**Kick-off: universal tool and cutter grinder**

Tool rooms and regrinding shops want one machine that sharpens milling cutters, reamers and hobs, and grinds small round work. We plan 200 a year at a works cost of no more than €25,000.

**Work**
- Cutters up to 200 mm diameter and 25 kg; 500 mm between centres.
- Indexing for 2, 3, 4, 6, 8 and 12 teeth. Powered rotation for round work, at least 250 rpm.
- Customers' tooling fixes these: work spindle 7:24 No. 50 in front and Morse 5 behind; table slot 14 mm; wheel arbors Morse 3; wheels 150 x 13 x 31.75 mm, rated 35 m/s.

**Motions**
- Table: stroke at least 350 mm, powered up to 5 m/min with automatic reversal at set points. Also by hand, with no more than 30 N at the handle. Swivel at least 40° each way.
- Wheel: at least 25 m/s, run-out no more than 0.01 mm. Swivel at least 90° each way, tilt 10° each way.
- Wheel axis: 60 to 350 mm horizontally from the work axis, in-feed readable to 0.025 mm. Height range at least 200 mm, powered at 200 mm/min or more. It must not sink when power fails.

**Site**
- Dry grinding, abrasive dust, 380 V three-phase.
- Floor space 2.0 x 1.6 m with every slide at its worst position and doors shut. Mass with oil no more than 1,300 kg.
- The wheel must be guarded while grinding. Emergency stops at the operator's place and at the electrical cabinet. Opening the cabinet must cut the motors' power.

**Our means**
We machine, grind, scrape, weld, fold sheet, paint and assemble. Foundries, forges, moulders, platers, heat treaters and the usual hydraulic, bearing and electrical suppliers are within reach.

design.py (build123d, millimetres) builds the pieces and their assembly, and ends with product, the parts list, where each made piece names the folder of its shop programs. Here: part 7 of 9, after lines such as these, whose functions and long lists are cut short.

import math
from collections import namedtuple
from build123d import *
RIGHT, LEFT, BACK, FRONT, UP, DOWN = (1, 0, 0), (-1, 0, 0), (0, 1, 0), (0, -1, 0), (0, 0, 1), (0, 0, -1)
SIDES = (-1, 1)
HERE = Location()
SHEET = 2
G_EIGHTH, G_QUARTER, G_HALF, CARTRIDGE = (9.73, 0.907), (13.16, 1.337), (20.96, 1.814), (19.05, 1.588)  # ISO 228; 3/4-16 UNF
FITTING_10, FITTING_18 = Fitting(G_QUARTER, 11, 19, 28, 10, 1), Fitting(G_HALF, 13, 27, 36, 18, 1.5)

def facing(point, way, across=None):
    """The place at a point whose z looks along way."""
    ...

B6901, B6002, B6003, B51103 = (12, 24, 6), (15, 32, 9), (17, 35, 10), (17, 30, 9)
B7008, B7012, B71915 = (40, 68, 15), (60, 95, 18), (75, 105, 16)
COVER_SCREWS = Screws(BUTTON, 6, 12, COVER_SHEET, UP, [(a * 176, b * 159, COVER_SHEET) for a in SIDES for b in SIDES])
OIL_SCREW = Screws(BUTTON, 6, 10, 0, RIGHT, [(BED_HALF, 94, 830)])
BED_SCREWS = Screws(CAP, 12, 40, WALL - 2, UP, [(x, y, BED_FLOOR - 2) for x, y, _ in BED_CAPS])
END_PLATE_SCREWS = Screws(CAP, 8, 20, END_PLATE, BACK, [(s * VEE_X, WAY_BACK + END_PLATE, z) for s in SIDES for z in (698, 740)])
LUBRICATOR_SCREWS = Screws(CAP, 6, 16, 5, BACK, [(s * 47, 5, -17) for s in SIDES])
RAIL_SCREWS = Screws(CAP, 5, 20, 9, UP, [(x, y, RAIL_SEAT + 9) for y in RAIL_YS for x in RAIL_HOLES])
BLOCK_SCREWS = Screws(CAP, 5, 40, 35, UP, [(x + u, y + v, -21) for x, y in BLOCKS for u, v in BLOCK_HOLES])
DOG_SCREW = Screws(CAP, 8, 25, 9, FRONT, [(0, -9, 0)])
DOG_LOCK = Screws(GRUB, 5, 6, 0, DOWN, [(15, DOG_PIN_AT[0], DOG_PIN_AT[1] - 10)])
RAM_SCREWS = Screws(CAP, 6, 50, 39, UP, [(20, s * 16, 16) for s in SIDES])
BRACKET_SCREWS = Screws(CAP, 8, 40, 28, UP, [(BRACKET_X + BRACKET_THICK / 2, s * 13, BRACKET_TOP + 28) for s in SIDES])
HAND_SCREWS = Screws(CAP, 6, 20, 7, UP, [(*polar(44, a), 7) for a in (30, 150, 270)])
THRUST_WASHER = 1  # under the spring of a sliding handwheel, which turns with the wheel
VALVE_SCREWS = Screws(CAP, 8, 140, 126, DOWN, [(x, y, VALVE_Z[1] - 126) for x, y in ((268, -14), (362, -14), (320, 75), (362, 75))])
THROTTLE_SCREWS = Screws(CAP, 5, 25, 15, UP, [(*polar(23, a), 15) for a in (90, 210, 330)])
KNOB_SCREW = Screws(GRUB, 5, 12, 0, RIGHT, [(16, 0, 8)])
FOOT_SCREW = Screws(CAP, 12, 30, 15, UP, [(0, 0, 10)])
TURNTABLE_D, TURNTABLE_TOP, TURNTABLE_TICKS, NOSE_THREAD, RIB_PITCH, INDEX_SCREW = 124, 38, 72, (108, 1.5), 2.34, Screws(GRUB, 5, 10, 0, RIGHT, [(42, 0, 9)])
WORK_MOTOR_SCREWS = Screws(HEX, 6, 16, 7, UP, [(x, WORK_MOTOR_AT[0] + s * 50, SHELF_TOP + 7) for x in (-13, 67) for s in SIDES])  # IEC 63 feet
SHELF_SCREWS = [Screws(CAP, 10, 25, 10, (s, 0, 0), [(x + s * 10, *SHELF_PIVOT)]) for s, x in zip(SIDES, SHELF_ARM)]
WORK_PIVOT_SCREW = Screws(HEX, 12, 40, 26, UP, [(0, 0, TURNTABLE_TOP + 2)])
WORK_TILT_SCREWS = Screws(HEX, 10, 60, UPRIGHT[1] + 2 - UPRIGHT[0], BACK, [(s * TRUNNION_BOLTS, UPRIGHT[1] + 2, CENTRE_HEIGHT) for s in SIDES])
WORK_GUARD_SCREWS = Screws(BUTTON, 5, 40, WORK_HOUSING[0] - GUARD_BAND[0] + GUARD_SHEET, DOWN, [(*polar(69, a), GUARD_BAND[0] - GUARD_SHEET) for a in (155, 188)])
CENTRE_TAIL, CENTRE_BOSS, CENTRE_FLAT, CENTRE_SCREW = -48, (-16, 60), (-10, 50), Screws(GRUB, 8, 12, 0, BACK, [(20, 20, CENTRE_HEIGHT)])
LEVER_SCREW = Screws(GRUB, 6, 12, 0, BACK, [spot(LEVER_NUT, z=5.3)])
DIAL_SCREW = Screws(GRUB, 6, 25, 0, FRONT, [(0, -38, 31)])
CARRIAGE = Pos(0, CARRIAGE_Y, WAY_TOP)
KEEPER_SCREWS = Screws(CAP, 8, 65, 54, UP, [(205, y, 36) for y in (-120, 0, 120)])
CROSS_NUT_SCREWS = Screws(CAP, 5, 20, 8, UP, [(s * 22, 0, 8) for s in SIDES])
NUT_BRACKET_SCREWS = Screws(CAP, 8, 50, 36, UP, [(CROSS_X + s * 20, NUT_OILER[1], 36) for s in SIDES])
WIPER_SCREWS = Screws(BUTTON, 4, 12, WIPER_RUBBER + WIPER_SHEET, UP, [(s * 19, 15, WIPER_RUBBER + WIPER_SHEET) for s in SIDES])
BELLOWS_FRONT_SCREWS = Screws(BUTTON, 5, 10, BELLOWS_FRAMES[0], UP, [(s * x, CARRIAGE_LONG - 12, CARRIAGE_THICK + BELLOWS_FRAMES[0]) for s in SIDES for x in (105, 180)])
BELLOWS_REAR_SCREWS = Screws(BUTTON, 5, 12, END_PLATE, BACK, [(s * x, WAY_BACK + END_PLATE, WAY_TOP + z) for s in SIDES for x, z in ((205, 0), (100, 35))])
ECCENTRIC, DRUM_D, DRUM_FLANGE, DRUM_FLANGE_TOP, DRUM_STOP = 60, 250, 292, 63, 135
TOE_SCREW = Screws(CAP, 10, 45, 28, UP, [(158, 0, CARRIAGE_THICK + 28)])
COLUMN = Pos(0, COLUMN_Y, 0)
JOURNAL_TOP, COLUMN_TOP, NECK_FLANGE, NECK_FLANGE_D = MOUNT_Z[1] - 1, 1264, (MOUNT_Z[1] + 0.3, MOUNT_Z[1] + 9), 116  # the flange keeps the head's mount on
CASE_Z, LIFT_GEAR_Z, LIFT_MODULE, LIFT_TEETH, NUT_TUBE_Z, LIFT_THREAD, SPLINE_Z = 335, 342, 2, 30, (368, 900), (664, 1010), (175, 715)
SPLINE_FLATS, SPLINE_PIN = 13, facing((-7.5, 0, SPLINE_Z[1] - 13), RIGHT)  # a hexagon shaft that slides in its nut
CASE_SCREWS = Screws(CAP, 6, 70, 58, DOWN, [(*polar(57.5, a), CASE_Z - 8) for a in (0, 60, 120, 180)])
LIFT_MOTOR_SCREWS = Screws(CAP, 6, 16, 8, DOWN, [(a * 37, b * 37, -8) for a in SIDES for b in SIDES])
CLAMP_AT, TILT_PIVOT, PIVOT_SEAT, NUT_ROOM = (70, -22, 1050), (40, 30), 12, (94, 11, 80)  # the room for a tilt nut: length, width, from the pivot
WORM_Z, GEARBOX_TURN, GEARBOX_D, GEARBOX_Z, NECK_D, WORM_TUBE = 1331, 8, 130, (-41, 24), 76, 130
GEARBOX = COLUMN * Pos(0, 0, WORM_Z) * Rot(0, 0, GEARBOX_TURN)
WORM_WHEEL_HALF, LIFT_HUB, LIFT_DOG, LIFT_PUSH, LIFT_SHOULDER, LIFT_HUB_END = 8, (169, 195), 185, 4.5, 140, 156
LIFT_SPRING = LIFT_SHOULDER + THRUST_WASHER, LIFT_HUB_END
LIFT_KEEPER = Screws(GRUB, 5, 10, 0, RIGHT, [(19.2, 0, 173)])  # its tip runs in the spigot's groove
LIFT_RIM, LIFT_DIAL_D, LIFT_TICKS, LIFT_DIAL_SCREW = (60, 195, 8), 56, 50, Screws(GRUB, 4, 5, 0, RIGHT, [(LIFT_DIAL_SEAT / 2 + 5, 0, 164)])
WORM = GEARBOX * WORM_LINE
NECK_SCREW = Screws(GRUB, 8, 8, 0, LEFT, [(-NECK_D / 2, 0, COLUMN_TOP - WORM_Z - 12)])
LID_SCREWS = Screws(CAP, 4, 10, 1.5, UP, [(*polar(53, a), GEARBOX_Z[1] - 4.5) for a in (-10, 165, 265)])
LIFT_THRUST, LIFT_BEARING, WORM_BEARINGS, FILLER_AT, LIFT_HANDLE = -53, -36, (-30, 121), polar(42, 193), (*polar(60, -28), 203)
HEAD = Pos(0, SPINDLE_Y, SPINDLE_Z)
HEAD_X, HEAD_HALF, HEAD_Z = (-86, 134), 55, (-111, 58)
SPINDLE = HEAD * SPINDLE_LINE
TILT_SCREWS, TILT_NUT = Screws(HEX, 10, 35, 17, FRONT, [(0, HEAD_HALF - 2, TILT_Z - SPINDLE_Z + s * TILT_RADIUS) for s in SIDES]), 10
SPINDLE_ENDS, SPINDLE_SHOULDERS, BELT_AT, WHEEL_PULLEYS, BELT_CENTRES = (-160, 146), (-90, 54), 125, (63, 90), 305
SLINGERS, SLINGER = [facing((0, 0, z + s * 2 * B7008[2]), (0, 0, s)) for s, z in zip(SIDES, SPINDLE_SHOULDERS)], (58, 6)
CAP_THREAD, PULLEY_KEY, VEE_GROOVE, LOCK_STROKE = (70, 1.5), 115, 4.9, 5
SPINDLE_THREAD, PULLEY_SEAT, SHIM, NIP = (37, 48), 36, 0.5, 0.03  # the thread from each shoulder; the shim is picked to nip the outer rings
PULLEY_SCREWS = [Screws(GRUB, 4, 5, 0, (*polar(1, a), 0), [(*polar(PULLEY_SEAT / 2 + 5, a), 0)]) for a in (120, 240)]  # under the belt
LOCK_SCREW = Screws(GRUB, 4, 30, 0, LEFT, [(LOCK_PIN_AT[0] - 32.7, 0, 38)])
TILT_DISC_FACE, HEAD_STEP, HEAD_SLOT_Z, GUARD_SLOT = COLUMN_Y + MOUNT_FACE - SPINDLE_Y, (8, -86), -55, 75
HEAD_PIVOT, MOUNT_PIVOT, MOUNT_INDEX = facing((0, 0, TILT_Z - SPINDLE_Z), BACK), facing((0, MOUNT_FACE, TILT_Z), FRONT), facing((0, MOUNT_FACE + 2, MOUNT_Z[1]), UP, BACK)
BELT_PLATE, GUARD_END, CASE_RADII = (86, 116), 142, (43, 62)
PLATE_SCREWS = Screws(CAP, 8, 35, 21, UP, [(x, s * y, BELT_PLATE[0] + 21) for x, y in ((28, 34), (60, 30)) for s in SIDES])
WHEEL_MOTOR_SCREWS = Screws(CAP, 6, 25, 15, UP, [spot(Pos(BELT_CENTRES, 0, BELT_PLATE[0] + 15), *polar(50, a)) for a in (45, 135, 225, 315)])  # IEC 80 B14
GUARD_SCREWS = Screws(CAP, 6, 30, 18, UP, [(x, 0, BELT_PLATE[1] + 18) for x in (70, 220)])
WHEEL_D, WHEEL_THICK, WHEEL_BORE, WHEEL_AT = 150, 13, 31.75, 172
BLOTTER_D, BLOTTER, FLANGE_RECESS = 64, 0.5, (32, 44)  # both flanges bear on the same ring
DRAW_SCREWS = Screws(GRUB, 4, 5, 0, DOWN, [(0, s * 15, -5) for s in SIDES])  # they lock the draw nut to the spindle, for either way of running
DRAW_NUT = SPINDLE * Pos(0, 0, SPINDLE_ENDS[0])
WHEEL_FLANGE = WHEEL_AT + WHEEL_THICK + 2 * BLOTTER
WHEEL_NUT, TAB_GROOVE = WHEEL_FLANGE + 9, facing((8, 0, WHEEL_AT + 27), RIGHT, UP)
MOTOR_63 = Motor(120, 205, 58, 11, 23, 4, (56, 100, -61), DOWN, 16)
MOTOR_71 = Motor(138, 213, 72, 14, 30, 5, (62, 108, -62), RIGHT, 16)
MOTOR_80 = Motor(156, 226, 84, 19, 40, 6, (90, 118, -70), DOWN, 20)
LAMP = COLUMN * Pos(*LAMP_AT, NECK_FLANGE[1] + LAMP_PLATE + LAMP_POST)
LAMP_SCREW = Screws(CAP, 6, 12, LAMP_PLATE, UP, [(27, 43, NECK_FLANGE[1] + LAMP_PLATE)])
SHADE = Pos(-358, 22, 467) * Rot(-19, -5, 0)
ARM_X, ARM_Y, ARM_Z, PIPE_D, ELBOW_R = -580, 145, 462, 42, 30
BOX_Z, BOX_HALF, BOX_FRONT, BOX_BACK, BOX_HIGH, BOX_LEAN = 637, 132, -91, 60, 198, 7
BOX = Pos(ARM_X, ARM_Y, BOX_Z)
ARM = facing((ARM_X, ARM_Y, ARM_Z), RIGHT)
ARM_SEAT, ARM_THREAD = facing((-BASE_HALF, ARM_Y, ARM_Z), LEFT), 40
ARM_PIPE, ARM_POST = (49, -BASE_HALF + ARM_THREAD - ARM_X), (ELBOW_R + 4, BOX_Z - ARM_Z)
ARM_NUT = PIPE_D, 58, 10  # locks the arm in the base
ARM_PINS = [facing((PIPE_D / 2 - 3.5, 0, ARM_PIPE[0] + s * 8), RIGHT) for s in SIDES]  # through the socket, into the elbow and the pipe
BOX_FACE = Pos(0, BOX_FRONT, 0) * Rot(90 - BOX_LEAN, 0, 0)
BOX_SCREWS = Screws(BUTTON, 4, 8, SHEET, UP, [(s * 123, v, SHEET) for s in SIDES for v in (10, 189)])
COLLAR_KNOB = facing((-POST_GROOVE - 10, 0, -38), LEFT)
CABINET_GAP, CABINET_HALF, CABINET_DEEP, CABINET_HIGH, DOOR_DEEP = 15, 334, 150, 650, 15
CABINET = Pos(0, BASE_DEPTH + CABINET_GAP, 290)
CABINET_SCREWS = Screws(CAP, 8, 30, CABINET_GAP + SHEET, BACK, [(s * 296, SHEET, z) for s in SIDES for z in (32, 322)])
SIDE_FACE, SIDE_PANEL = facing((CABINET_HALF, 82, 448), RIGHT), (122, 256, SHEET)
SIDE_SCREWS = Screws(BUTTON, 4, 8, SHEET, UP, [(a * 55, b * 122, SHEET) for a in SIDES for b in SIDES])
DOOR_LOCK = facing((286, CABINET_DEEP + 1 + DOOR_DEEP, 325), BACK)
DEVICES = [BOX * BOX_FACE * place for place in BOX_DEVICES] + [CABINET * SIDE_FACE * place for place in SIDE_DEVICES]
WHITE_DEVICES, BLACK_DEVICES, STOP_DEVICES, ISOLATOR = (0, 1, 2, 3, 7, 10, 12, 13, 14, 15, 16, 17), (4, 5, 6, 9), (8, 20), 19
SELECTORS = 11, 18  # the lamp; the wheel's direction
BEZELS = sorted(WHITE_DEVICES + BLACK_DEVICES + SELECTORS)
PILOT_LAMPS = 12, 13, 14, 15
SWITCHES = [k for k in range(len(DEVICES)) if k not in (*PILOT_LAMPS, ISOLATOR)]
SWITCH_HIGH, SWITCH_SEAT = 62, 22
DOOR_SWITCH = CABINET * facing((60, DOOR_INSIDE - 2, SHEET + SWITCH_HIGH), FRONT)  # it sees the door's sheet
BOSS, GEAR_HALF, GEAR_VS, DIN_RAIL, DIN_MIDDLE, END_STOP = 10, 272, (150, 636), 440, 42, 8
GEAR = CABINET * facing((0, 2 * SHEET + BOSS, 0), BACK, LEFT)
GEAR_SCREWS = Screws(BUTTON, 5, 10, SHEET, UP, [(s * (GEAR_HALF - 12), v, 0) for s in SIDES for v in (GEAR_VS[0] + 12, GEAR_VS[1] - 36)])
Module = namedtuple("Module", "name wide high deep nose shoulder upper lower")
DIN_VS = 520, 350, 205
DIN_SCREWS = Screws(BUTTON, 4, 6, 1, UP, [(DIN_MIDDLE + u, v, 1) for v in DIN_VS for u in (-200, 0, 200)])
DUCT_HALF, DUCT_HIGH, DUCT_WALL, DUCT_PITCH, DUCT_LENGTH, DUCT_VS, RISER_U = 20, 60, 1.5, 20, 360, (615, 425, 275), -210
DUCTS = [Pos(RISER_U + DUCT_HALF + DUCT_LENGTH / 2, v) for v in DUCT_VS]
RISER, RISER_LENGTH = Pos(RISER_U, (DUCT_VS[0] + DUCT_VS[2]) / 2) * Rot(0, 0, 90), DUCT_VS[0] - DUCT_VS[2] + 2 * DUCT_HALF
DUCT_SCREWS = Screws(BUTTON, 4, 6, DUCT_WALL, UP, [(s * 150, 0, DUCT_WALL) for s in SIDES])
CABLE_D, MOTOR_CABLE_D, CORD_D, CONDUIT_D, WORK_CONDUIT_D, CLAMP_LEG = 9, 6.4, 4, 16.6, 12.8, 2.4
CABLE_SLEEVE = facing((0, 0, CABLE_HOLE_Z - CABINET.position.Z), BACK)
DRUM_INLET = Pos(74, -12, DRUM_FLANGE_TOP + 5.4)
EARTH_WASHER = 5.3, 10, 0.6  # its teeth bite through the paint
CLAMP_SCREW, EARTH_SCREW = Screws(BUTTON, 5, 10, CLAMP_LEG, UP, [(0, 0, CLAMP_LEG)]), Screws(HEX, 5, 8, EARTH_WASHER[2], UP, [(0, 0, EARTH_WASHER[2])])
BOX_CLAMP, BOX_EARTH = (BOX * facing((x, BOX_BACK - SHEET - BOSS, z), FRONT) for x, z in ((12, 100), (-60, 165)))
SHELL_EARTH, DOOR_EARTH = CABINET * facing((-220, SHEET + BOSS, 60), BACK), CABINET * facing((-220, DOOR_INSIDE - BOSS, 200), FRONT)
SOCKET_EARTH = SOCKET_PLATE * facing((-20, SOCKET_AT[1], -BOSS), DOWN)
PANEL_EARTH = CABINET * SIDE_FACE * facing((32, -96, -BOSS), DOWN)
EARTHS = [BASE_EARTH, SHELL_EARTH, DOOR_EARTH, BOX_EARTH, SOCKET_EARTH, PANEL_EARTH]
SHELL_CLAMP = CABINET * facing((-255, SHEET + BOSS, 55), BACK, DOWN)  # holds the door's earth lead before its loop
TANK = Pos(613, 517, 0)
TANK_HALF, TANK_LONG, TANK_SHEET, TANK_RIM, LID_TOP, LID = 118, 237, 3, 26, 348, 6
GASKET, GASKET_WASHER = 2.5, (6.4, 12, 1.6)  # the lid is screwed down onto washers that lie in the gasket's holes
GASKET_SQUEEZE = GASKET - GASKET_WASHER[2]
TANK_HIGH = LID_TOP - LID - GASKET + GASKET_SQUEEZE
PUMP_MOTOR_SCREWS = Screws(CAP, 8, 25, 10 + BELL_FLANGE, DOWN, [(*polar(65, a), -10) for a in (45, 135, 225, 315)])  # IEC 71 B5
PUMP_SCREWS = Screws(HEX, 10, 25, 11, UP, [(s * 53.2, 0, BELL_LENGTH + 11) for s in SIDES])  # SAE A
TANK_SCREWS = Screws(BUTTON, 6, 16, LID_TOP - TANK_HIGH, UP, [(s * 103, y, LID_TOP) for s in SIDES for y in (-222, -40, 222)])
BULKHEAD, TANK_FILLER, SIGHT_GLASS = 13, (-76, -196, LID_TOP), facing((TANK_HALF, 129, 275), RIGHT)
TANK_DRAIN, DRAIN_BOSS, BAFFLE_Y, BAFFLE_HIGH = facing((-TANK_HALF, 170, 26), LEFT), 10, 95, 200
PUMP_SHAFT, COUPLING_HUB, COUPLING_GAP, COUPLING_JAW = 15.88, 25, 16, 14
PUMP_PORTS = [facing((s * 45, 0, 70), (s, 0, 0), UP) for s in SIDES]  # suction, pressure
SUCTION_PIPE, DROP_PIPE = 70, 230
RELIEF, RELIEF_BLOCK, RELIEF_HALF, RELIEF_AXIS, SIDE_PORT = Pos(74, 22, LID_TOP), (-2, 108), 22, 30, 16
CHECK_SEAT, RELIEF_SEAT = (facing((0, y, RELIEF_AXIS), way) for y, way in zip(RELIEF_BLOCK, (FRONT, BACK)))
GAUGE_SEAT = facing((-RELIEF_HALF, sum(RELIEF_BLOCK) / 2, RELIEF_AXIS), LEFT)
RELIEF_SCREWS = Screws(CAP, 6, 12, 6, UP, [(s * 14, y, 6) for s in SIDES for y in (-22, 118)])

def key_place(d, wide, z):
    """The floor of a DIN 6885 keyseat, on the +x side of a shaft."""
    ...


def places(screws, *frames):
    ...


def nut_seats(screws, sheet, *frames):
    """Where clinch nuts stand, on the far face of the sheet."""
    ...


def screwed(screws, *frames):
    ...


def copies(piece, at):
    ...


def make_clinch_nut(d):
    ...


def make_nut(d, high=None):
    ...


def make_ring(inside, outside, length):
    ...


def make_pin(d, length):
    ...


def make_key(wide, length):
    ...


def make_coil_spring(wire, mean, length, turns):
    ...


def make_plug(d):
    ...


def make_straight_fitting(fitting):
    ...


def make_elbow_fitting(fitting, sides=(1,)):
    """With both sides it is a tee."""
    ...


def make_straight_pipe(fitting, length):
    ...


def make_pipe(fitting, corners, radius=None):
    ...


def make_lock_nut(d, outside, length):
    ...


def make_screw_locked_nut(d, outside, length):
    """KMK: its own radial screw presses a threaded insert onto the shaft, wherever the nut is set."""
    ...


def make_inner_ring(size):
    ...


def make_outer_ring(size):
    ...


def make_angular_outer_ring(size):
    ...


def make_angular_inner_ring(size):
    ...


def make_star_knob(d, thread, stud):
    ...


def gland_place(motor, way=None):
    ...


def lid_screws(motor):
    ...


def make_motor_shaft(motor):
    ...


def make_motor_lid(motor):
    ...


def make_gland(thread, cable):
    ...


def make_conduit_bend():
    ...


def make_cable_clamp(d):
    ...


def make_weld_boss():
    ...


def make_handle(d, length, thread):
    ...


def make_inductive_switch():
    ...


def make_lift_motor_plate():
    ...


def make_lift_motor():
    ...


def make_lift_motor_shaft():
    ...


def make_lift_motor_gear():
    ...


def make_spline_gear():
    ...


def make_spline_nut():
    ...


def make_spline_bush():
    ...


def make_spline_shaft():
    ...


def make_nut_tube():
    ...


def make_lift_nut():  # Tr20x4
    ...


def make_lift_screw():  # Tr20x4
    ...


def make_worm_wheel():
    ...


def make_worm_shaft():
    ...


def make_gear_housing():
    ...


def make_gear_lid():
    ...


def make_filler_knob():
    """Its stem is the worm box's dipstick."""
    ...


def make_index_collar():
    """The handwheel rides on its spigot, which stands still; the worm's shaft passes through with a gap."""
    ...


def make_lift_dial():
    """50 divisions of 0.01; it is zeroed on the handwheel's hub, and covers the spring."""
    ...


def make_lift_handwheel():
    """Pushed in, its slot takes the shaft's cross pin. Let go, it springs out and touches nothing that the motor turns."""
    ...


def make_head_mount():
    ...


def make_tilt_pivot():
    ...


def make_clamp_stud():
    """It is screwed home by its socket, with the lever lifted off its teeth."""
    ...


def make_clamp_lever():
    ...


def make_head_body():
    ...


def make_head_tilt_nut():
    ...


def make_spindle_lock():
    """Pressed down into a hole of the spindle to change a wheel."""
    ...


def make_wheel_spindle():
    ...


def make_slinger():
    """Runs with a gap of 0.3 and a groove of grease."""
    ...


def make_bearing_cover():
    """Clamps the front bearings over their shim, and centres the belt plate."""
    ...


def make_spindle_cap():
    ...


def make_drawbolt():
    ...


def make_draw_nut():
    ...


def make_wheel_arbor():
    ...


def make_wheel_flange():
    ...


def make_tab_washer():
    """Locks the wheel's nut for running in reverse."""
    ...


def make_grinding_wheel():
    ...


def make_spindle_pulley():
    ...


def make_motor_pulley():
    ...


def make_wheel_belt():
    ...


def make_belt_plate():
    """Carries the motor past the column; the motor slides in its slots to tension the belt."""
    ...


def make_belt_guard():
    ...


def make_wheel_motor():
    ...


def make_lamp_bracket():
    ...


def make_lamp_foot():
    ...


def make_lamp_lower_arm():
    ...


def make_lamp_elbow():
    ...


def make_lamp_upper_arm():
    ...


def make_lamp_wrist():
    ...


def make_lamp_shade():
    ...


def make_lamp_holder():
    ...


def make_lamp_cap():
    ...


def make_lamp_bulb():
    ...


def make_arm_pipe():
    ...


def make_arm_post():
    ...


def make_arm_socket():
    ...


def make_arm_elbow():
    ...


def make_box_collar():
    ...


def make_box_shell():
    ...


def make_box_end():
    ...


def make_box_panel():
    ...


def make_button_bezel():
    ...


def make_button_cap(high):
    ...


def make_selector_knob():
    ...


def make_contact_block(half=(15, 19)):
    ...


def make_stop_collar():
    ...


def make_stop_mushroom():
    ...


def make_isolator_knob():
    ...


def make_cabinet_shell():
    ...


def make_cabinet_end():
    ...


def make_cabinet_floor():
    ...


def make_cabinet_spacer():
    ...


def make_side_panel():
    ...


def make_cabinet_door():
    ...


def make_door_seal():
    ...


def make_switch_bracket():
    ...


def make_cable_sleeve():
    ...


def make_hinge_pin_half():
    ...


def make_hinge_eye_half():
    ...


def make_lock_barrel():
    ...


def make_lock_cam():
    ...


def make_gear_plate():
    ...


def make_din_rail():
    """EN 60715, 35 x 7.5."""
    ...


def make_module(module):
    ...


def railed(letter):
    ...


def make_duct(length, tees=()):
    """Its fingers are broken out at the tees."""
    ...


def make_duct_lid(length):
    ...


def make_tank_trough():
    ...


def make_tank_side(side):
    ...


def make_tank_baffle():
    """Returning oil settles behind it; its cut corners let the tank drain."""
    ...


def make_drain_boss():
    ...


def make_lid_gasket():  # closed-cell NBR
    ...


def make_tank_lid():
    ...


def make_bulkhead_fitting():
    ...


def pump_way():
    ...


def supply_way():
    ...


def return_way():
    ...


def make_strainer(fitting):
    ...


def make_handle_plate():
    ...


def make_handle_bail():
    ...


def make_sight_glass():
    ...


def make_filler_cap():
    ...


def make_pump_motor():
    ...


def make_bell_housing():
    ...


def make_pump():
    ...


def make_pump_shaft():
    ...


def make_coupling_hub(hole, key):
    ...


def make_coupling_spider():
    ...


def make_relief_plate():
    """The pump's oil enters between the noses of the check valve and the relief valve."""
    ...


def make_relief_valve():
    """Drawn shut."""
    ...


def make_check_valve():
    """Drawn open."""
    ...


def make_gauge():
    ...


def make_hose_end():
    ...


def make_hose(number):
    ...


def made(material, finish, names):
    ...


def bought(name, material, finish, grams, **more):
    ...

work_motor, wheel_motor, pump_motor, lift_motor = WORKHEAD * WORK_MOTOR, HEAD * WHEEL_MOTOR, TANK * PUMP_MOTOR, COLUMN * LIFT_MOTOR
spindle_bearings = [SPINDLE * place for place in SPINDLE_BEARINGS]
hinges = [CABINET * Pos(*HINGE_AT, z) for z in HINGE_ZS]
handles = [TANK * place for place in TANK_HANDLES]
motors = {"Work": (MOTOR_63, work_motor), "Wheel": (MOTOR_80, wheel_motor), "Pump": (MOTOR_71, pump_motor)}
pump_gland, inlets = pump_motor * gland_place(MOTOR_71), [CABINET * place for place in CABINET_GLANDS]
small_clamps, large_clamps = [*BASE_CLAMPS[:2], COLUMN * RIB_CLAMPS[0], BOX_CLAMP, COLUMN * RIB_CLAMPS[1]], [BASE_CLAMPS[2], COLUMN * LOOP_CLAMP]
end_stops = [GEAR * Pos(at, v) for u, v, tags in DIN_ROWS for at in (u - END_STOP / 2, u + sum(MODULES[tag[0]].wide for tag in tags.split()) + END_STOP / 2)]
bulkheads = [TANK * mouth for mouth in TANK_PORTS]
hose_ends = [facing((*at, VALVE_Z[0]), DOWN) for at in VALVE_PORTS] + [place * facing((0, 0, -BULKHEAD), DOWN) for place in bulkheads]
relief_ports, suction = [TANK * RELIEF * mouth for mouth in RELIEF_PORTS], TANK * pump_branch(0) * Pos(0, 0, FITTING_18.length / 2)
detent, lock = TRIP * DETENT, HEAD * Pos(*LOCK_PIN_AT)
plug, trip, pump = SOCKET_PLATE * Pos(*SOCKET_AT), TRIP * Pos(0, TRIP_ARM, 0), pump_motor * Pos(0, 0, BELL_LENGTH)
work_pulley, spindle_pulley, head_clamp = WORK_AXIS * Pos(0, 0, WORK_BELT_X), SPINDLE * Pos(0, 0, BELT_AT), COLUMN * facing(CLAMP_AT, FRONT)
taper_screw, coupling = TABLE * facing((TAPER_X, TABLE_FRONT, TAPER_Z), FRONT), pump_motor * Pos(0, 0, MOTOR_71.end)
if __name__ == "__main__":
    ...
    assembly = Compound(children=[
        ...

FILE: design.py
        COLUMN * Pos(0, 0, CASE_Z) * make_lift_motor_plate(),  # Lift motor plate-1
        *screwed(CASE_SCREWS, COLUMN),  # Lift case screw
        lift_motor * make_lift_motor(),  # Lift motor-1
        *screwed(LIFT_MOTOR_SCREWS, lift_motor),  # Lift motor screw
        lift_motor * make_lift_motor_shaft(),  # Lift motor shaft-1
        COLUMN * Pos(0, -ECCENTRIC, LIFT_GEAR_Z) * make_lift_motor_gear(),  # Lift motor gear-1
        COLUMN * Pos(0, 0, LIFT_GEAR_Z) * make_spline_gear(),  # Spline gear-1
        COLUMN * Pos(0, 0, LIFT_GEAR_Z) * make_spline_nut(),  # Spline nut-1
        COLUMN * Pos(0, 0, LIFT_GEAR_Z) * key_place(24, 4, 8) * make_key(4, 12),  # Spline key-1
        COLUMN * Pos(0, 0, NUT_TUBE_Z[0]) * make_spline_bush(),  # Spline bush-1
        COLUMN * make_spline_shaft(),  # Spline shaft-1
        COLUMN * SPLINE_PIN * Pos(0, 0, 0.5) * make_pin(4, 14),  # Spline pin-1
        COLUMN * Pos(0, 0, NUT_TUBE_Z[0]) * make_nut_tube(),  # Nut tube-1
        COLUMN * Pos(0, 0, NUT_TUBE_Z[1]) * make_lift_nut(),  # Lift nut-1
        GEARBOX * make_lift_screw(),  # Lift screw-1
        GEARBOX * Pos(0, 0, LIFT_BEARING) * make_outer_ring(B6003),  # Lift bearing outer-1
        GEARBOX * Pos(0, 0, LIFT_BEARING) * make_inner_ring(B6003),  # Lift bearing inner-1
        GEARBOX * make_worm_wheel(),  # Worm wheel-1
        GEARBOX * Pos(0, 0, WORM_WHEEL_HALF) * make_screw_locked_nut(15, 25, 9),  # Worm wheel nut-1
        GEARBOX * make_gear_housing(),  # Gear housing-1
        *screwed(NECK_SCREW, GEARBOX),  # Gear housing screw
        GEARBOX * make_gear_lid(),  # Gear lid-1
        *screwed(LID_SCREWS, GEARBOX),  # Gear lid screw
        GEARBOX * Pos(*FILLER_AT, GEARBOX_Z[1]) * make_filler_knob(),  # Filler knob-1
        WORM * make_worm_shaft(),  # Worm shaft-1
        WORM * Pos(0, 0, WORM_BEARINGS[0]) * make_outer_ring(B6901),  # Worm bearing outer-1
        WORM * Pos(0, 0, WORM_BEARINGS[0]) * make_inner_ring(B6901),  # Worm bearing inner-1
        WORM * Pos(0, 0, WORM_BEARINGS[1]) * make_outer_ring(B6002),  # Shaft bearing outer-1
        WORM * Pos(0, 0, WORM_BEARINGS[1]) * make_inner_ring(B6002),  # Shaft bearing inner-1
        WORM * make_index_collar(),  # Index collar-1
        WORM * make_lift_dial(),  # Lift dial-1
        *screwed(LIFT_DIAL_SCREW, WORM),  # Locking screw
        WORM * facing((0, -9, LIFT_DOG), BACK) * make_pin(4, 18),  # Lift wheel pin-1
        WORM * make_lift_handwheel(),  # Lift handwheel-1
        *screwed(LIFT_KEEPER, WORM),  # Set screw
        WORM * Pos(0, 0, LIFT_SPRING[0]) * make_coil_spring(1.4, 25, LIFT_SPRING[1] - LIFT_SPRING[0], 3),  # Lift wheel spring-1
        WORM * Pos(0, 0, LIFT_SHOULDER) * make_ring(22.1, 27, THRUST_WASHER),  # Lift wheel washer-1
        WORM * Pos(*LIFT_HANDLE) * make_handle(10, 38, 5),  # Lift handle-1
        COLUMN * make_head_mount(),  # Head mount-1
        head_clamp * make_clamp_stud(),  # Clamp stud-1
        head_clamp * make_clamp_lever(),  # Clamp lever-1
        HEAD * make_head_body(),  # Head body-1
        HEAD * HEAD_PIVOT * Pos(0, 0, TILT_DISC_FACE - PIVOT_SEAT) * make_tilt_pivot(),  # Tilt pivot-1
        *screwed(TILT_SCREWS, HEAD),  # Head tilt screw
        *copies(make_head_tilt_nut(), [seat * Pos(0, 0, -TILT_SCREWS.grip - 8 - TILT_NUT) for seat in places(TILT_SCREWS, HEAD)]),  # Head tilt nut
        lock * make_spindle_lock(),  # Spindle lock-1
        lock * Pos(0, 0, -8) * make_coil_spring(0.8, 10, 8 + LOCK_STROKE, 5),  # Lock spring-1
        *screwed(LOCK_SCREW, HEAD),  # Spindle lock screw
        SPINDLE * make_wheel_spindle(),  # Wheel spindle-1
        *copies(make_angular_outer_ring(B7008), spindle_bearings),  # Spindle bearing outer
        *copies(make_angular_inner_ring(B7008), spindle_bearings),  # Spindle bearing inner
        *copies(make_slinger(), [SPINDLE * place for place in SLINGERS]),  # Slinger
        *copies(make_screw_locked_nut(40, 58, 11), [SPINDLE * place * Pos(0, 0, SLINGER[1]) for place in SLINGERS]),  # Spindle lock nut
        SPINDLE * facing((0, 0, -HEAD_X[1]), DOWN) * make_spindle_cap(),  # Spindle cap-1
        SPINDLE * SLINGERS[1] * make_ring(60, B7008[1] - 0.2, SHIM + NIP),  # Bearing shim-1
        SPINDLE * SLINGERS[1] * Pos(0, 0, SHIM) * make_bearing_cover(),  # Bearing cover-1
        SPINDLE * make_drawbolt(),  # Drawbolt-1
        DRAW_NUT * make_draw_nut(),  # Draw nut-1
        *screwed(DRAW_SCREWS, DRAW_NUT),  # Locking screw
        SPINDLE * make_wheel_arbor(),  # Wheel arbor-1
        SPINDLE * Pos(0, 0, WHEEL_AT + BLOTTER) * make_grinding_wheel(),  # Grinding wheel-1
        SPINDLE * Pos(0, 0, WHEEL_FLANGE) * make_wheel_flange(),  # Wheel flange-1
        SPINDLE * Pos(0, 0, WHEEL_NUT - 1) * make_tab_washer(),  # Tab washer-1
        SPINDLE * Pos(0, 0, WHEEL_NUT) * make_lock_nut(20, 32, 6),  # Wheel nut-1
        spindle_pulley * make_spindle_pulley(),  # Spindle pulley-1
        *[screw for screws in PULLEY_SCREWS for screw in screwed(screws, spindle_pulley)],  # Locking screw
        spindle_pulley * make_wheel_belt(),  # Wheel belt-1
        SPINDLE * make_belt_plate(),  # Belt plate-1
        *screwed(PLATE_SCREWS, SPINDLE),  # Belt plate screw
        SPINDLE * make_belt_guard(),  # Belt guard-1
        *screwed(GUARD_SCREWS, SPINDLE),  # Belt guard screw
        wheel_motor * make_wheel_motor(),  # Wheel motor-1
        *screwed(WHEEL_MOTOR_SCREWS, SPINDLE),  # Wheel motor screw
        wheel_motor * make_motor_shaft(MOTOR_80),  # Wheel motor shaft-1
        wheel_motor * Pos(0, 0, BELT_AT - BELT_PLATE[0]) * make_motor_pulley(),  # Motor pulley-1
        COLUMN * Pos(0, 0, NECK_FLANGE[1]) * make_lamp_bracket(),  # Lamp bracket-1
        *screwed(LAMP_SCREW, COLUMN),  # Lamp screw
        LAMP * make_lamp_foot(),  # Lamp foot-1
        LAMP * make_lamp_lower_arm(),  # Lamp lower arm-1
        LAMP * make_lamp_elbow(),  # Lamp elbow-1
        LAMP * make_lamp_upper_arm(),  # Lamp upper arm-1
        LAMP * make_lamp_wrist(),  # Lamp wrist-1
        LAMP * SHADE * make_lamp_holder(),  # Lamp holder-1
        LAMP * SHADE * make_lamp_shade(),  # Lamp shade-1
        LAMP * SHADE * make_lamp_cap(),  # Lamp cap-1
        LAMP * SHADE * make_lamp_bulb(),  # Lamp bulb-1
        ARM * Pos(0, 0, ARM_PIPE[0]) * make_arm_pipe(),  # Arm pipe-1
        ARM * Pos(0, 0, ARM_POST[0]) * make_arm_socket(),  # Arm socket-1
        Pos(ARM_X, ARM_Y, ARM_Z) * make_arm_elbow(),  # Arm elbow-1
        *copies(make_pin(4, 8), [ARM * pin for pin in ARM_PINS]),  # Arm pin
        Pos(ARM_X, ARM_Y, ARM_Z + ARM_POST[0]) * make_arm_post(),  # Arm post-1
        ARM_SEAT * make_lock_nut(*ARM_NUT),  # Arm lock nut-1
        BOX * make_box_collar(),  # Box collar-1
        BOX * COLLAR_KNOB * make_star_knob(20, 6, 10),  # Collar knob-1
        BOX * make_box_shell(),  # Box shell-1
        *copies(make_box_end(), [BOX * Pos(s * (BOX_HALF - SHEET / 2), 0, 0) for s in SIDES]),  # Box end
        BOX * BOX_FACE * make_box_panel(),  # Box panel-1
        *screwed(BOX_SCREWS, BOX * BOX_FACE),  # Panel screw
        *copies(make_button_bezel(), [DEVICES[k] for k in BEZELS]),  # Button bezel
        *copies(make_button_cap(14), [DEVICES[k] for k in WHITE_DEVICES]),  # White button
        *copies(make_button_cap(18), [DEVICES[k] for k in BLACK_DEVICES]),  # Black button
        *copies(make_selector_knob(), [DEVICES[k] for k in SELECTORS]),  # Selector knob
        *copies(make_stop_collar(), [DEVICES[k] for k in STOP_DEVICES]),  # Stop collar
        *copies(make_stop_mushroom(), [DEVICES[k] for k in STOP_DEVICES]),  # Stop mushroom
        DEVICES[ISOLATOR] * make_isolator_knob(),  # Isolator knob-1
        *copies(make_contact_block(), [DEVICES[k] for k in SWITCHES]),  # Contact block
        *copies(make_contact_block(), [DEVICES[k] for k in PILOT_LAMPS]),  # Pilot block
        DEVICES[ISOLATOR] * make_contact_block((22, 24)),  # Isolator-1
        CABINET * make_cabinet_shell(),  # Cabinet shell-1
        CABINET * Pos(0, 0, CABINET_HIGH) * Rot(0, 180, 0) * make_cabinet_end(),  # Cabinet end-1
        CABINET * make_cabinet_floor(),  # Cabinet floor-1
        *copies(make_cabinet_spacer(), places(CABINET_SCREWS, CABINET)),  # Cabinet spacer
        *screwed(CABINET_SCREWS, CABINET),  # Cabinet screw
        CABINET * SIDE_FACE * make_side_panel(),  # Side panel-1
        *screwed(SIDE_SCREWS, CABINET * SIDE_FACE),  # Panel screw
        *copies(make_clinch_nut(4), nut_seats(BOX_SCREWS, SHEET, BOX * BOX_FACE) + nut_seats(SIDE_SCREWS, SHEET, CABINET * SIDE_FACE)),  # Panel nut
        CABINET * make_cabinet_door(),  # Cabinet door-1
        *copies(make_hinge_pin_half(), hinges),  # Hinge pin half
        *copies(make_hinge_eye_half(), hinges),  # Hinge eye half
        CABINET * DOOR_LOCK * make_lock_barrel(),  # Lock barrel-1
        CABINET * DOOR_LOCK * Pos(0, 0, -SHEET - 4) * make_lock_nut(19, 27, 4),  # Lock ring-1
        CABINET * DOOR_LOCK * make_lock_cam(),  # Lock cam-1
        CABINET * make_door_seal(),  # Door seal-1
        CABINET * CABLE_SLEEVE * make_cable_sleeve(),  # Cable sleeve-1
        *copies(make_weld_boss(), [*[seat * Pos(0, 0, -SHEET) for seat in places(GEAR_SCREWS, GEAR)], SHELL_EARTH, DOOR_EARTH, BOX_EARTH, BOX_CLAMP, SHELL_CLAMP, SOCKET_EARTH, PANEL_EARTH]),  # Weld boss
        *copies(make_ring(*EARTH_WASHER), EARTHS),  # Earth lock washer
        *screwed(EARTH_SCREW, *EARTHS),  # Earth screw
        GEAR * make_gear_plate(),  # Gear plate-1
        *screwed(GEAR_SCREWS, GEAR),  # Gear plate screw
        *copies(make_din_rail(), [GEAR * Pos(DIN_MIDDLE, v) for v in DIN_VS]),  # Device rail
        *screwed(DIN_SCREWS, GEAR),  # Switchgear screw
        DOOR_SWITCH * make_switch_bracket(),  # Switch bracket-1
        DOOR_SWITCH * make_inductive_switch(),  # Door switch-1
        *copies(make_nut(12, 4), [DOOR_SWITCH * Pos(0, 0, SWITCH_SEAT + z) for z in (-4, SHEET)]),  # Switch nut
        *railed("D"),  # Main breaker
        *railed("Q"),  # Motor breaker
        *railed("F"),  # Supply breaker
        *railed("G"),  # Power supply
        *railed("K"),  # Contactor
        *railed("X"),  # Power terminals
        *railed("Y"),  # Control terminals
        *railed("E"),  # Earth block

        *copies(make_module(Module("End stop", END_STOP, 44, 28, 20, 20, "", "")), end_stops),  # End stop
        *copies(make_duct(DUCT_LENGTH), [GEAR * place for place in DUCTS]),  # Duct
        *copies(make_duct_lid(DUCT_LENGTH), [GEAR * place for place in DUCTS]),  # Duct lid
        GEAR * RISER * make_duct(RISER_LENGTH, [v - RISER.position.Y for v in DUCT_VS]),  # Riser duct-1
        GEAR * RISER * make_duct_lid(RISER_LENGTH),  # Riser lid-1
        *screwed(DUCT_SCREWS, *[GEAR * place for place in (*DUCTS, RISER)]),  # Switchgear screw
        *copies(make_gland(16, CABLE_D), [pump_gland, inlets[1]]),  # Gland
        inlets[0] * make_gland(16, WORK_CONDUIT_D),  # Workhead gland-1
        work_motor * gland_place(MOTOR_63) * make_conduit_bend(),  # Conduit bend-1
        *copies(make_nut(16, 5), [place * facing((0, 0, -SHEET), DOWN) for place in inlets]),  # Gland nut
        *copies(make_gland(MOTOR_80.thread, CONDUIT_D), [wheel_motor * gland_place(MOTOR_80), CARRIAGE * DRUM_INLET]),  # Conduit gland
        wheel_motor * gland_place(MOTOR_80, RIGHT) * make_gland(12, CORD_D),  # Lamp gland-1
        *copies(make_cable_clamp(10), small_clamps),  # Cable clamp
        *copies(make_cable_clamp(15), large_clamps),  # Loop clamp
        SHELL_CLAMP * make_cable_clamp(3),  # Lead clamp-1
        *screwed(CLAMP_SCREW, *small_clamps, *large_clamps, SHELL_CLAMP),  # Clamp screw
        work_motor * make_motor_lid(MOTOR_63),  # Work motor lid-1
        wheel_motor * make_motor_lid(MOTOR_80),  # Wheel motor lid-1
        pump_motor * make_motor_lid(MOTOR_71),  # Pump motor lid-1
        *[screw for motor, place in motors.values() for screw in screwed(lid_screws(motor), place)],  # Motor lid screw
        TANK * make_tank_trough(),  # Tank trough-1
        TANK * make_tank_side(-1),  # Tank left side-1
        TANK * make_tank_side(1),  # Tank right side-1
        TANK * Pos(0, BAFFLE_Y, 0) * make_tank_baffle(),  # Tank baffle-1
        TANK * TANK_DRAIN * make_drain_boss(),  # Drain boss-1
        TANK * TANK_DRAIN * Pos(0, 0, DRAIN_BOSS) * make_plug(G_QUARTER[0]),  # Drain plug-1
        TANK * Pos(0, 0, TANK_HIGH - GASKET_SQUEEZE / 2) * make_lid_gasket(),  # Lid gasket-1
        TANK * make_tank_lid(),  # Tank lid-1
        *screwed(TANK_SCREWS, TANK),  # Tank screw
        *copies(make_clinch_nut(6), nut_seats(TANK_SCREWS, TANK_SHEET, TANK)),  # Tank nut
        *copies(make_ring(*GASKET_WASHER), [TANK * Pos(x, y, TANK_HIGH) for x, y, _ in TANK_SCREWS.seats]),  # Gasket washer
        *copies(make_handle_plate(), handles),  # Handle plate
        *copies(make_handle_bail(), handles),  # Handle bail
        TANK * SIGHT_GLASS * make_sight_glass(),  # Sight glass-1
        TANK * SIGHT_GLASS * facing((0, 0, -TANK_SHEET), DOWN) * make_lock_nut(27, 38, 5),  # Sight glass nut-1
        TANK * Pos(*TANK_FILLER) * make_filler_cap(),  # Filler cap-1
        pump_motor * make_pump_motor(),  # Pump motor-1
        *screwed(PUMP_MOTOR_SCREWS, pump_motor),  # Pump motor screw
        pump_motor * make_motor_shaft(MOTOR_71),  # Pump motor shaft-1
        coupling * make_coupling_hub(MOTOR_71.shaft, MOTOR_71.key),  # Coupling motor hub-1
        coupling * make_coupling_spider(),  # Coupling spider-1
        coupling * facing((0, 0, COUPLING_GAP), DOWN) * make_coupling_hub(PUMP_SHAFT, 4),  # Coupling pump hub-1
        pump_motor * make_bell_housing(),  # Bell housing-1
        pump * make_pump(),  # Pump-1
        *screwed(PUMP_SCREWS, pump_motor),  # Pump screw
        pump * make_pump_shaft(),  # Pump shaft-1
        TANK * RELIEF * make_relief_plate(),  # Relief plate-1
        *screwed(RELIEF_SCREWS, TANK * RELIEF),  # Relief screw
        TANK * RELIEF * RELIEF_SEAT * make_relief_valve(),  # Relief valve-1
        TANK * RELIEF * CHECK_SEAT * make_check_valve(),  # Check valve-1
        TANK * RELIEF * GAUGE_SEAT * make_gauge(),  # Gauge-1
        pump * PUMP_PORTS[0] * make_elbow_fitting(FITTING_18),  # Suction elbow-1
        suction * make_straight_pipe(FITTING_18, SUCTION_PIPE),  # Suction pipe-1
        suction * facing((0, 0, SUCTION_PIPE + FITTING_18.length / 2), DOWN) * make_strainer(FITTING_18),  # Strainer-1
        pump * PUMP_PORTS[1] * make_elbow_fitting(FITTING_10),  # Pump elbow-1
        *copies(make_straight_fitting(FITTING_10), relief_ports),  # Relief pipe fitting
        *copies(make_bulkhead_fitting(), bulkheads),  # Bulkhead fitting
        *copies(make_nut(18, 6), [place * facing((0, 0, -LID), DOWN) for place in bulkheads]),  # Bulkhead nut
        TANK * make_pipe(FITTING_10, pump_way()),  # Pump pipe-1
        TANK * make_pipe(FITTING_10, supply_way()),  # Supply pipe-1
        TANK * make_pipe(FITTING_10, return_way()),  # Return pipe-1
        TANK * Pos(return_way()[-1]) * Pos(0, 0, -FITTING_10.length / 2) * make_strainer(FITTING_10),  # Return filter-1
        *copies(make_straight_pipe(FITTING_10, DROP_PIPE), [place * Pos(0, 0, FITTING_10.length / 2) for place in (relief_ports[2], bulkheads[1])]),  # Drop pipe
        *copies(make_hose_end(), hose_ends),  # Hose end
        HERE * make_hose(0),  # Pressure hose-1
        HERE * make_hose(1),  # Drain hose-1
        HERE * make_hose(2),  # Return hose-1
    ])

    PAINT, IRON, BRIGHT, BLACK, PLASTIC, RUBBER = "#dfe2e1 paint", "ground steel", "steel", "blackened steel", "black plastic", "black rubber"
    GUIDE = "profile rail 20 x 820 with two square blocks"
    WORK_DRIVE, WHEEL_DRIVE = "IEC 63 B3 induction motor 380 V 180 W 1350 rpm", "IEC 80 B14 induction motor 380 V 1100 W 2850 rpm"
    PUMP_DRIVE, LIFT_DRIVE = "IEC 71 B5 induction motor 380 V 370 W 1370 rpm", "gear motor 380 V 90 W 70 rpm"
    PUMP, COUPLING, WORK_LAMP = "vane pump SAE A 6 cc", "jaw coupling 19", "machine lamp 24 V 40 W with three torque hinges"
    PUSH_BUTTON, STOP_BUTTON, CONNECTOR = "push button or selector head 22", "emergency stop head 22", "circular connector 4-pole 380 V 10 A"
    BELLOWS, OIL_PUMP = "bellows way cover 430 x 60 with two steel frames, 55 to 295 long", "hand lubricator, pull type, 0.3 l, 6 cc a stroke"
    PLUNGER, GAITER = "locking plunger M12x1.5 x 20, pin 6 x 6, with rest position", "round bellows 124 x 152 with two cuffs, 50 to 340 long"
    RATCHET_LEVER = "adjustable clamping lever M12 x 42, lift to ratchet"
    SCREWS = {
        "Cover screw": COVER_SCREWS, "Bed screw": BED_SCREWS, "Rail screw": RAIL_SCREWS, "Block screw": BLOCK_SCREWS,
        "Cylinder screw": RAM_SCREWS, "Rod bracket screw": BRACKET_SCREWS, "Housing screw": HAND_SCREWS, "Valve screw": VALVE_SCREWS,
        "Throttle screw": THROTTLE_SCREWS, "Dog screw": DOG_SCREW, "Foot screw": FOOT_SCREW, "Workhead pivot screw": WORK_PIVOT_SCREW,
        "Workhead tilt screw": WORK_TILT_SCREWS, "Work guard screw": WORK_GUARD_SCREWS, "Shelf screw": SHELF_SCREWS[0], "Work motor screw": WORK_MOTOR_SCREWS,
        "Centre screw": CENTRE_SCREW, "Lever screw": LEVER_SCREW, "Keeper screw": KEEPER_SCREWS, "Cross nut screw": CROSS_NUT_SCREWS,
        "Toe screw": TOE_SCREW, "Lift case screw": CASE_SCREWS,
        "Lift motor screw": LIFT_MOTOR_SCREWS, "Gear housing screw": NECK_SCREW, "Gear lid screw": LID_SCREWS, "Head tilt screw": TILT_SCREWS,
        "Belt plate screw": PLATE_SCREWS, "Belt guard screw": GUARD_SCREWS, "Wheel motor screw": WHEEL_MOTOR_SCREWS, "Lamp screw": LAMP_SCREW,
        "Panel screw": BOX_SCREWS, "Cabinet screw": CABINET_SCREWS,
        "Tank screw": TANK_SCREWS, "Pump motor screw": PUMP_MOTOR_SCREWS, "Pump screw": PUMP_SCREWS, "Relief screw": RELIEF_SCREWS,
        "Oil hole screw": OIL_SCREW, "End plate screw": END_PLATE_SCREWS, "Lubricator screw": LUBRICATOR_SCREWS,
        "Throttle knob screw": KNOB_SCREW, "Dog pin screw": DOG_LOCK, "Wiper screw": WIPER_SCREWS, "Bellows front screw": BELLOWS_FRONT_SCREWS,
        "Bellows rear screw": BELLOWS_REAR_SCREWS, "Nut bracket screw": NUT_BRACKET_SCREWS, "Cross dial screw": DIAL_SCREW, "Set screw": INDEX_SCREW,
        "Spindle lock screw": LOCK_SCREW, "Earth screw": EARTH_SCREW, "Gear plate screw": GEAR_SCREWS, "Switchgear screw": DIN_SCREWS,
        "Locking screw": DRAW_SCREWS, "Clamp screw": CLAMP_SCREW, "Motor lid screw": lid_screws(MOTOR_63)}

    pieces = {
        **made("cast iron", PAINT, "Base, Swivel table, Workhead base, Workhead bracket, Workhead housing, Motor shelf, Left tailstock, Right tailstock, "
               "Carriage, Column drum, Lift case, Gear housing, Head mount"),
        **made("cast iron", IRON, "Bed, Cross bed, Nut bracket, Lower table, Head body, Valve block, Piston, Hand housing"),
        **made("cast iron", "black paint", "Cross handwheel, Cross housing, Quill sleeve"),
        **made("cast iron", "chrome", "Table handwheel, Lift handwheel"),
        **made("aluminium A356", PAINT, "Belt guard, Bell housing"),
        **made("aluminium 6061-T6", "aluminium", "Chart plate"),
        **made("stainless steel 304", "stainless steel", "Name plate"),
        **made("bronze CuSn12", "bronze", "Cross nut, Lift nut, Worm wheel, Rope drum, Rod gland, Spline bush, Column collar"),
        **made("steel DC01", PAINT, "Side cover, Socket plate, Way apron, Work guard, Work guard band, Box shell, Box end, Box panel, Cabinet shell, Cabinet end, Cabinet floor, "
               "Switch bracket, Side panel, Cabinet door"),
        **made("mild steel S235", PAINT, "Tank trough, Tank left side, Tank right side, Tank baffle, Drain boss, Tank lid, Way end plate, Arm post, Box collar, "
               "Belt plate, Gear lid, Lift motor plate"),
        **made("mild steel S235", "zinc steel", "Left cylinder pipe, Right cylinder pipe, Suction pipe, Pump pipe, Supply pipe, Return pipe, Drop pipe"),
        **made("steel DC01", "zinc steel", "Flat wiper plate, Vee wiper plate, Cross wheel washer, Gear plate"),
        **made("copper", "copper", "Way oil feed pipe, Way oil cross pipe"),
        **made("rubber NBR", RUBBER, "Flat wiper, Vee wiper"), **made("foam", RUBBER, "Lid gasket"),
        **made("mild steel S235", BLACK, "Arm pipe, Cabinet spacer, Lamp bracket"),
        **made("steel C45", BLACK, "Rod bracket, Reversing lever, Trip block, Throttle flange, Dog pin, Swivel bolt, Jaw, Quill cap, "
               "Sleeve screw, Lever hub, Cross wheel nut, Handwheel knob, Toe clamp, Head tilt nut, Spindle cap, Work drawbar, Drawbolt, Draw nut, Relief plate, Filler knob, Spindle lock, Taper pin screw"),
        **made("steel C45", BRIGHT, "Cylinder barrel, Cylinder cap, Hand pinion, Drum stud, Dog, Table pivot, Taper pin, Index ring, Nose ring, Work pulley, "
               "Work motor pulley, Keeper, Cross screw, Column, Column key, Nut tube, Lift screw, "
               "Spline nut, Spline shaft, Wheel flange, Spindle pulley, Motor pulley, Slinger, Bearing cover, Tilt pivot"),
        **made("steel C45", "chrome", "Piston rod, Trip handle, Throttle knob, Taper screw, Centre cap, Cross dial, Index collar, Lift dial"),
        **made("steel C45", "yellow zinc steel", "Rope anchor"),
        **made("alloy steel 42CrMo4", BLACK, "Lifting peg"), **made("alloy steel 42CrMo4", "chrome", "Lever rod"),
        **made("alloy steel 42CrMo4", BRIGHT, "Valve rotor, Reversing spool, Throttle spool, Detent pin, Work spindle, Fixed centre, Sprung centre, Worm shaft, Wheel spindle, Wheel arbor, "
               "Lift motor gear, Spline gear"),
        **{name: {"bought": f"{s.kind} M{s.d}x{s.length}"} for name, s in SCREWS.items()},
        **{f"{name} bearing {ring}": {"bought": f"BEARING {size}-2RS"} for name, size in (("Worm", 6901), ("Shaft", 6002), ("Lift", 6003)) for ring in ("outer", "inner")},
        **{f"{name} bearing {ring}": bought(f"angular contact ball bearing {size}", "steel", BRIGHT, grams / 2)
           for name, size, grams in (("Spindle", 7008, 190), ("Tail", 7012, 410), ("Nose", 71915, 350)) for ring in ("outer", "inner")},
        **{f"Thrust bearing {half}": bought("thrust ball bearing 51103", "steel", BRIGHT, 12) for half in ("seat", "runner")},
        "Rod nut": {"bought": "ISO4032 M12"}, "Swivel nut": {"bought": "ISO4032 M10"},
        "Piston seal": {"bought": "ORING 27x3"}, "Rod seal": bought("hydraulic rod seal 16 x 24 x 5, polyurethane u-cup, 400 bar", "polyurethane rubber", "blue rubber", 1.2),
        "Cap seal": {"bought": "ORING 28x2"}, "Large O-ring": {"bought": "ORING 20x2"}, "Small O-ring": {"bought": "ORING 16x2"},
        "Rod wiper": bought("rod wiper 16 x 22 x 3/4, press-in", "rubber NBR", RUBBER, 2),
        "Cross stop pin": bought("hardened dowel pin 10 m6 x 24, steel, ISO 8734", "steel", BRIGHT, 15),
        "Bed dowel": {"bought": "ISO2338 10x24"}, "Drum stop pin": {"bought": "ISO2338 8x20"}, "Swing pin": {"bought": "ISO2338 8x16"},
        "Lever pin": bought("spring pin ISO 8752 3x24", "spring steel", BLACK, 1), "Throttle stop pin": bought("spring pin ISO 8752 3x16", "spring steel", BLACK, 0.6),
        "Pinion spring": bought("compression spring 2.2 x 31, free length 43", "spring steel", BRIGHT, 9),
        "Pinion washer": bought("oil-filled bronze thrust washer 27 x 35 x 1", "bronze", "bronze", 3),
        "Throw-out tube": bought("nylon pressure tube 4 x 0.75, 60 bar", "PA6", PLASTIC, 0.9, flexible=True),
        "Bearing shim": bought("bearing shim ring 60 x 68, picked from 0.3 to 0.7 in steps of 0.01", "steel", BRIGHT, 3.2),
        "Panel nut": {"bought": "CLINCH M4"}, "Tank nut": {"bought": "CLINCH M6"}, "Gasket washer": {"bought": "ISO7089 M6"},
        "Rope nut": {"bought": "ISO4032 M5"}, "Lever lock nut": {"bought": "ISO4032 M6"}, "Taper screw nut": {"bought": "ISO4035 M10"},
        "Table rope": bought("wire rope 2, 7 x 19, 2.3 kN", "stainless steel", "stainless steel", 7),
        "Rope stud": bought("swage stud M5 for wire rope 2", "stainless steel", "stainless steel", 8),
        "Handwheel key": bought("parallel key DIN 6885 A 5x5x10", "steel", BRIGHT, 1.8),
        "Arm pin": bought("spring pin ISO 8752 4x8", "spring steel", BLACK, 0.6),
        "Hole cap": bought("ribbed hole plug 19.5", "LDPE", PLASTIC, 1.5),
        "Screw key": bought("parallel key DIN 6885 A 5x5x20", "steel", BRIGHT, 4),
        "Lift wheel pin": bought("spring pin ISO 8752 4x18", "spring steel", BLACK, 1.2), "Spline pin": bought("spring pin ISO 8752 4x14", "spring steel", BLACK, 1),
        "Lift wheel spring": bought("compression spring 1.4 x 25, free length 27", "spring steel", BRIGHT, 3),
        "Lift wheel washer": bought("oil-filled bronze thrust washer 22 x 27 x 1", "bronze", "bronze", 1.5),
        "Lift limit switch": bought("inductive limit switch M12x1, range 2, two-wire, NO or NC selectable, 24 V 0.3 A", "brass", "chrome", 25),
        "Door switch": bought("inductive door interlock switch M12x1, range 4, two-wire, normally open, 24 V 0.3 A", "brass", "chrome", 25),
        "Switch nut": bought("thin nut M12x1", "brass", "chrome", 5),
        "Grease nipple": bought("grease nipple DIN 71412 A M6", "steel", "zinc steel", 3), "Tab washer": bought("tab washer MB4", "steel", BRIGHT, 4),
        "Lock spring": bought("compression spring 0.8 x 10, free length 20", "spring steel", BRIGHT, 0.7),
        "Spline key": bought("parallel key DIN 6885 A 4x4x12", "steel", BRIGHT, 1.4),
        "Large lock nut": bought("lock nut KMK12 with integral locking screw", "steel", BRIGHT, 230),
        "Spindle lock nut": bought("lock nut KMK8 with integral locking screw", "steel", BRIGHT, 110),
        "Wheel nut": bought("lock nut KM4", "steel", BRIGHT, 19),
        "Cross lock nut": bought("lock nut KMK3 with integral locking screw", "steel", BRIGHT, 24),
        "Worm wheel nut": bought("lock nut KMK2 with integral locking screw", "steel", BRIGHT, 18),
        "Table nut": bought("T-nut DIN 508 M12 x 14", "steel", BLACK, 35), "Dog nut": bought("T-nut DIN 508 M8 x 10", "steel", BLACK, 13),
        "Table rail": bought(GUIDE, "steel", BRIGHT, 1810), "Table block": bought(GUIDE, "steel", BRIGHT, 300),
        "Work motor": bought(WORK_DRIVE, "aluminium", "#e8401c paint", 4200), "Work motor shaft": bought(WORK_DRIVE, "steel", BRIGHT, 100),
        "Wheel motor": bought(WHEEL_DRIVE, "aluminium", PAINT, 9200), "Wheel motor shaft": bought(WHEEL_DRIVE, "steel", BRIGHT, 290),
        "Pump motor": bought(PUMP_DRIVE, "aluminium", PAINT, 5840), "Pump motor shaft": bought(PUMP_DRIVE, "steel", BRIGHT, 160),
        "Lift motor": bought(LIFT_DRIVE, "aluminium", "grey paint", 4500), "Lift motor shaft": bought(LIFT_DRIVE, "steel", BRIGHT, 100),
        "Pump": bought(PUMP, "cast iron", "grey paint", 4200), "Pump shaft": bought(PUMP, "steel", BRIGHT, 110),
        "Coupling motor hub": bought(COUPLING, "steel", BRIGHT, 235), "Coupling pump hub": bought(COUPLING, "steel", BRIGHT, 235),
        "Coupling spider": bought(COUPLING, "polyurethane", "red plastic", 10),
        "Work belt": bought("ribbed belt 4 PJ 457", "rubber", RUBBER, 15, flexible=True),
        "Wheel belt": bought("V-belt SPZ 850", "rubber", RUBBER, 60, flexible=True),
        "Way bellows": bought(BELLOWS, "rubber", RUBBER, 200, flexible=True),
        "Bellows front frame": bought(BELLOWS, "steel", BLACK, 155), "Bellows rear frame": bought(BELLOWS, "steel", BLACK, 290),
        "Lubricator": bought(OIL_PUMP, "aluminium", "aluminium", 330), "Lubricator tank": bought(OIL_PUMP, "PA6", "clear", 55),
        "Way oil tee": bought("metering tee M8x1, pipe 4", "brass", "brass", 25), "Way oil elbow": bought("metering elbow M8x1, pipe 4", "brass", "brass", 18),
        "Detent spring": bought("compression spring 1 x 6, free length 32", "spring steel", BRIGHT, 1.3),
        "Column bellows": bought(GAITER, "rubber", RUBBER, 308, flexible=True), "Bellows cuff": bought(GAITER, "rubber", RUBBER, 14),
        "Bellows clip": bought("worm-drive hose clip DIN 3017 120-140", "steel", "zinc steel", 24),
        "Quill spring": bought("compression spring 2 x 16, free length 95", "spring steel", BRIGHT, 14),
        "Grinding wheel": bought("grinding wheel 150 x 13 x 31.75, 35 m/s, with blotters", "ceramic", "#8c6a58 paint", 480),
        "Star knob": bought("star knob 42 M8 x 30", "PA6", PLASTIC, 35), "Collar knob": bought("star knob 20 M6 x 10", "PA6", PLASTIC, 6),
        "Lever ball": bought("ball knob 25 M6", "PA6", PLASTIC, 11),
        "Clamp stud": bought(RATCHET_LEVER, "steel", BLACK, 62), "Clamp lever": bought(RATCHET_LEVER, "steel", BLACK, 155),
        "Table handle": bought("machine handle 16 x 45 M6", "steel", "chrome", 55),
        "Cross handle": bought("machine handle 22 x 62 M8", "PA6", PLASTIC, 45),
        "Lift handle": bought("machine handle 10 x 38 M5", "steel", "chrome", 20),
        "Index plunger body": bought(PLUNGER, "steel", BLACK, 18), "Index plunger": bought(PLUNGER, "steel", BLACK, 18),
        "Pivot spring washer": bought("conical spring washer DIN 6796 12, drawn flat", "spring steel", BLACK, 12), "Tilt washer": {"bought": "ISO7089 M10"},
        "Work guard spacer": bought("spacer 5.3 x 10 x 30", "aluminium", "aluminium", 4.6), "Quill pin": {"bought": "ISO2338 4x12"},
        "Work pulley key": bought("parallel key DIN 6885 A 5x5x12", "steel", BRIGHT, 2.2),
        "Oiler": bought("oil cup M6", "brass", "brass", 10),
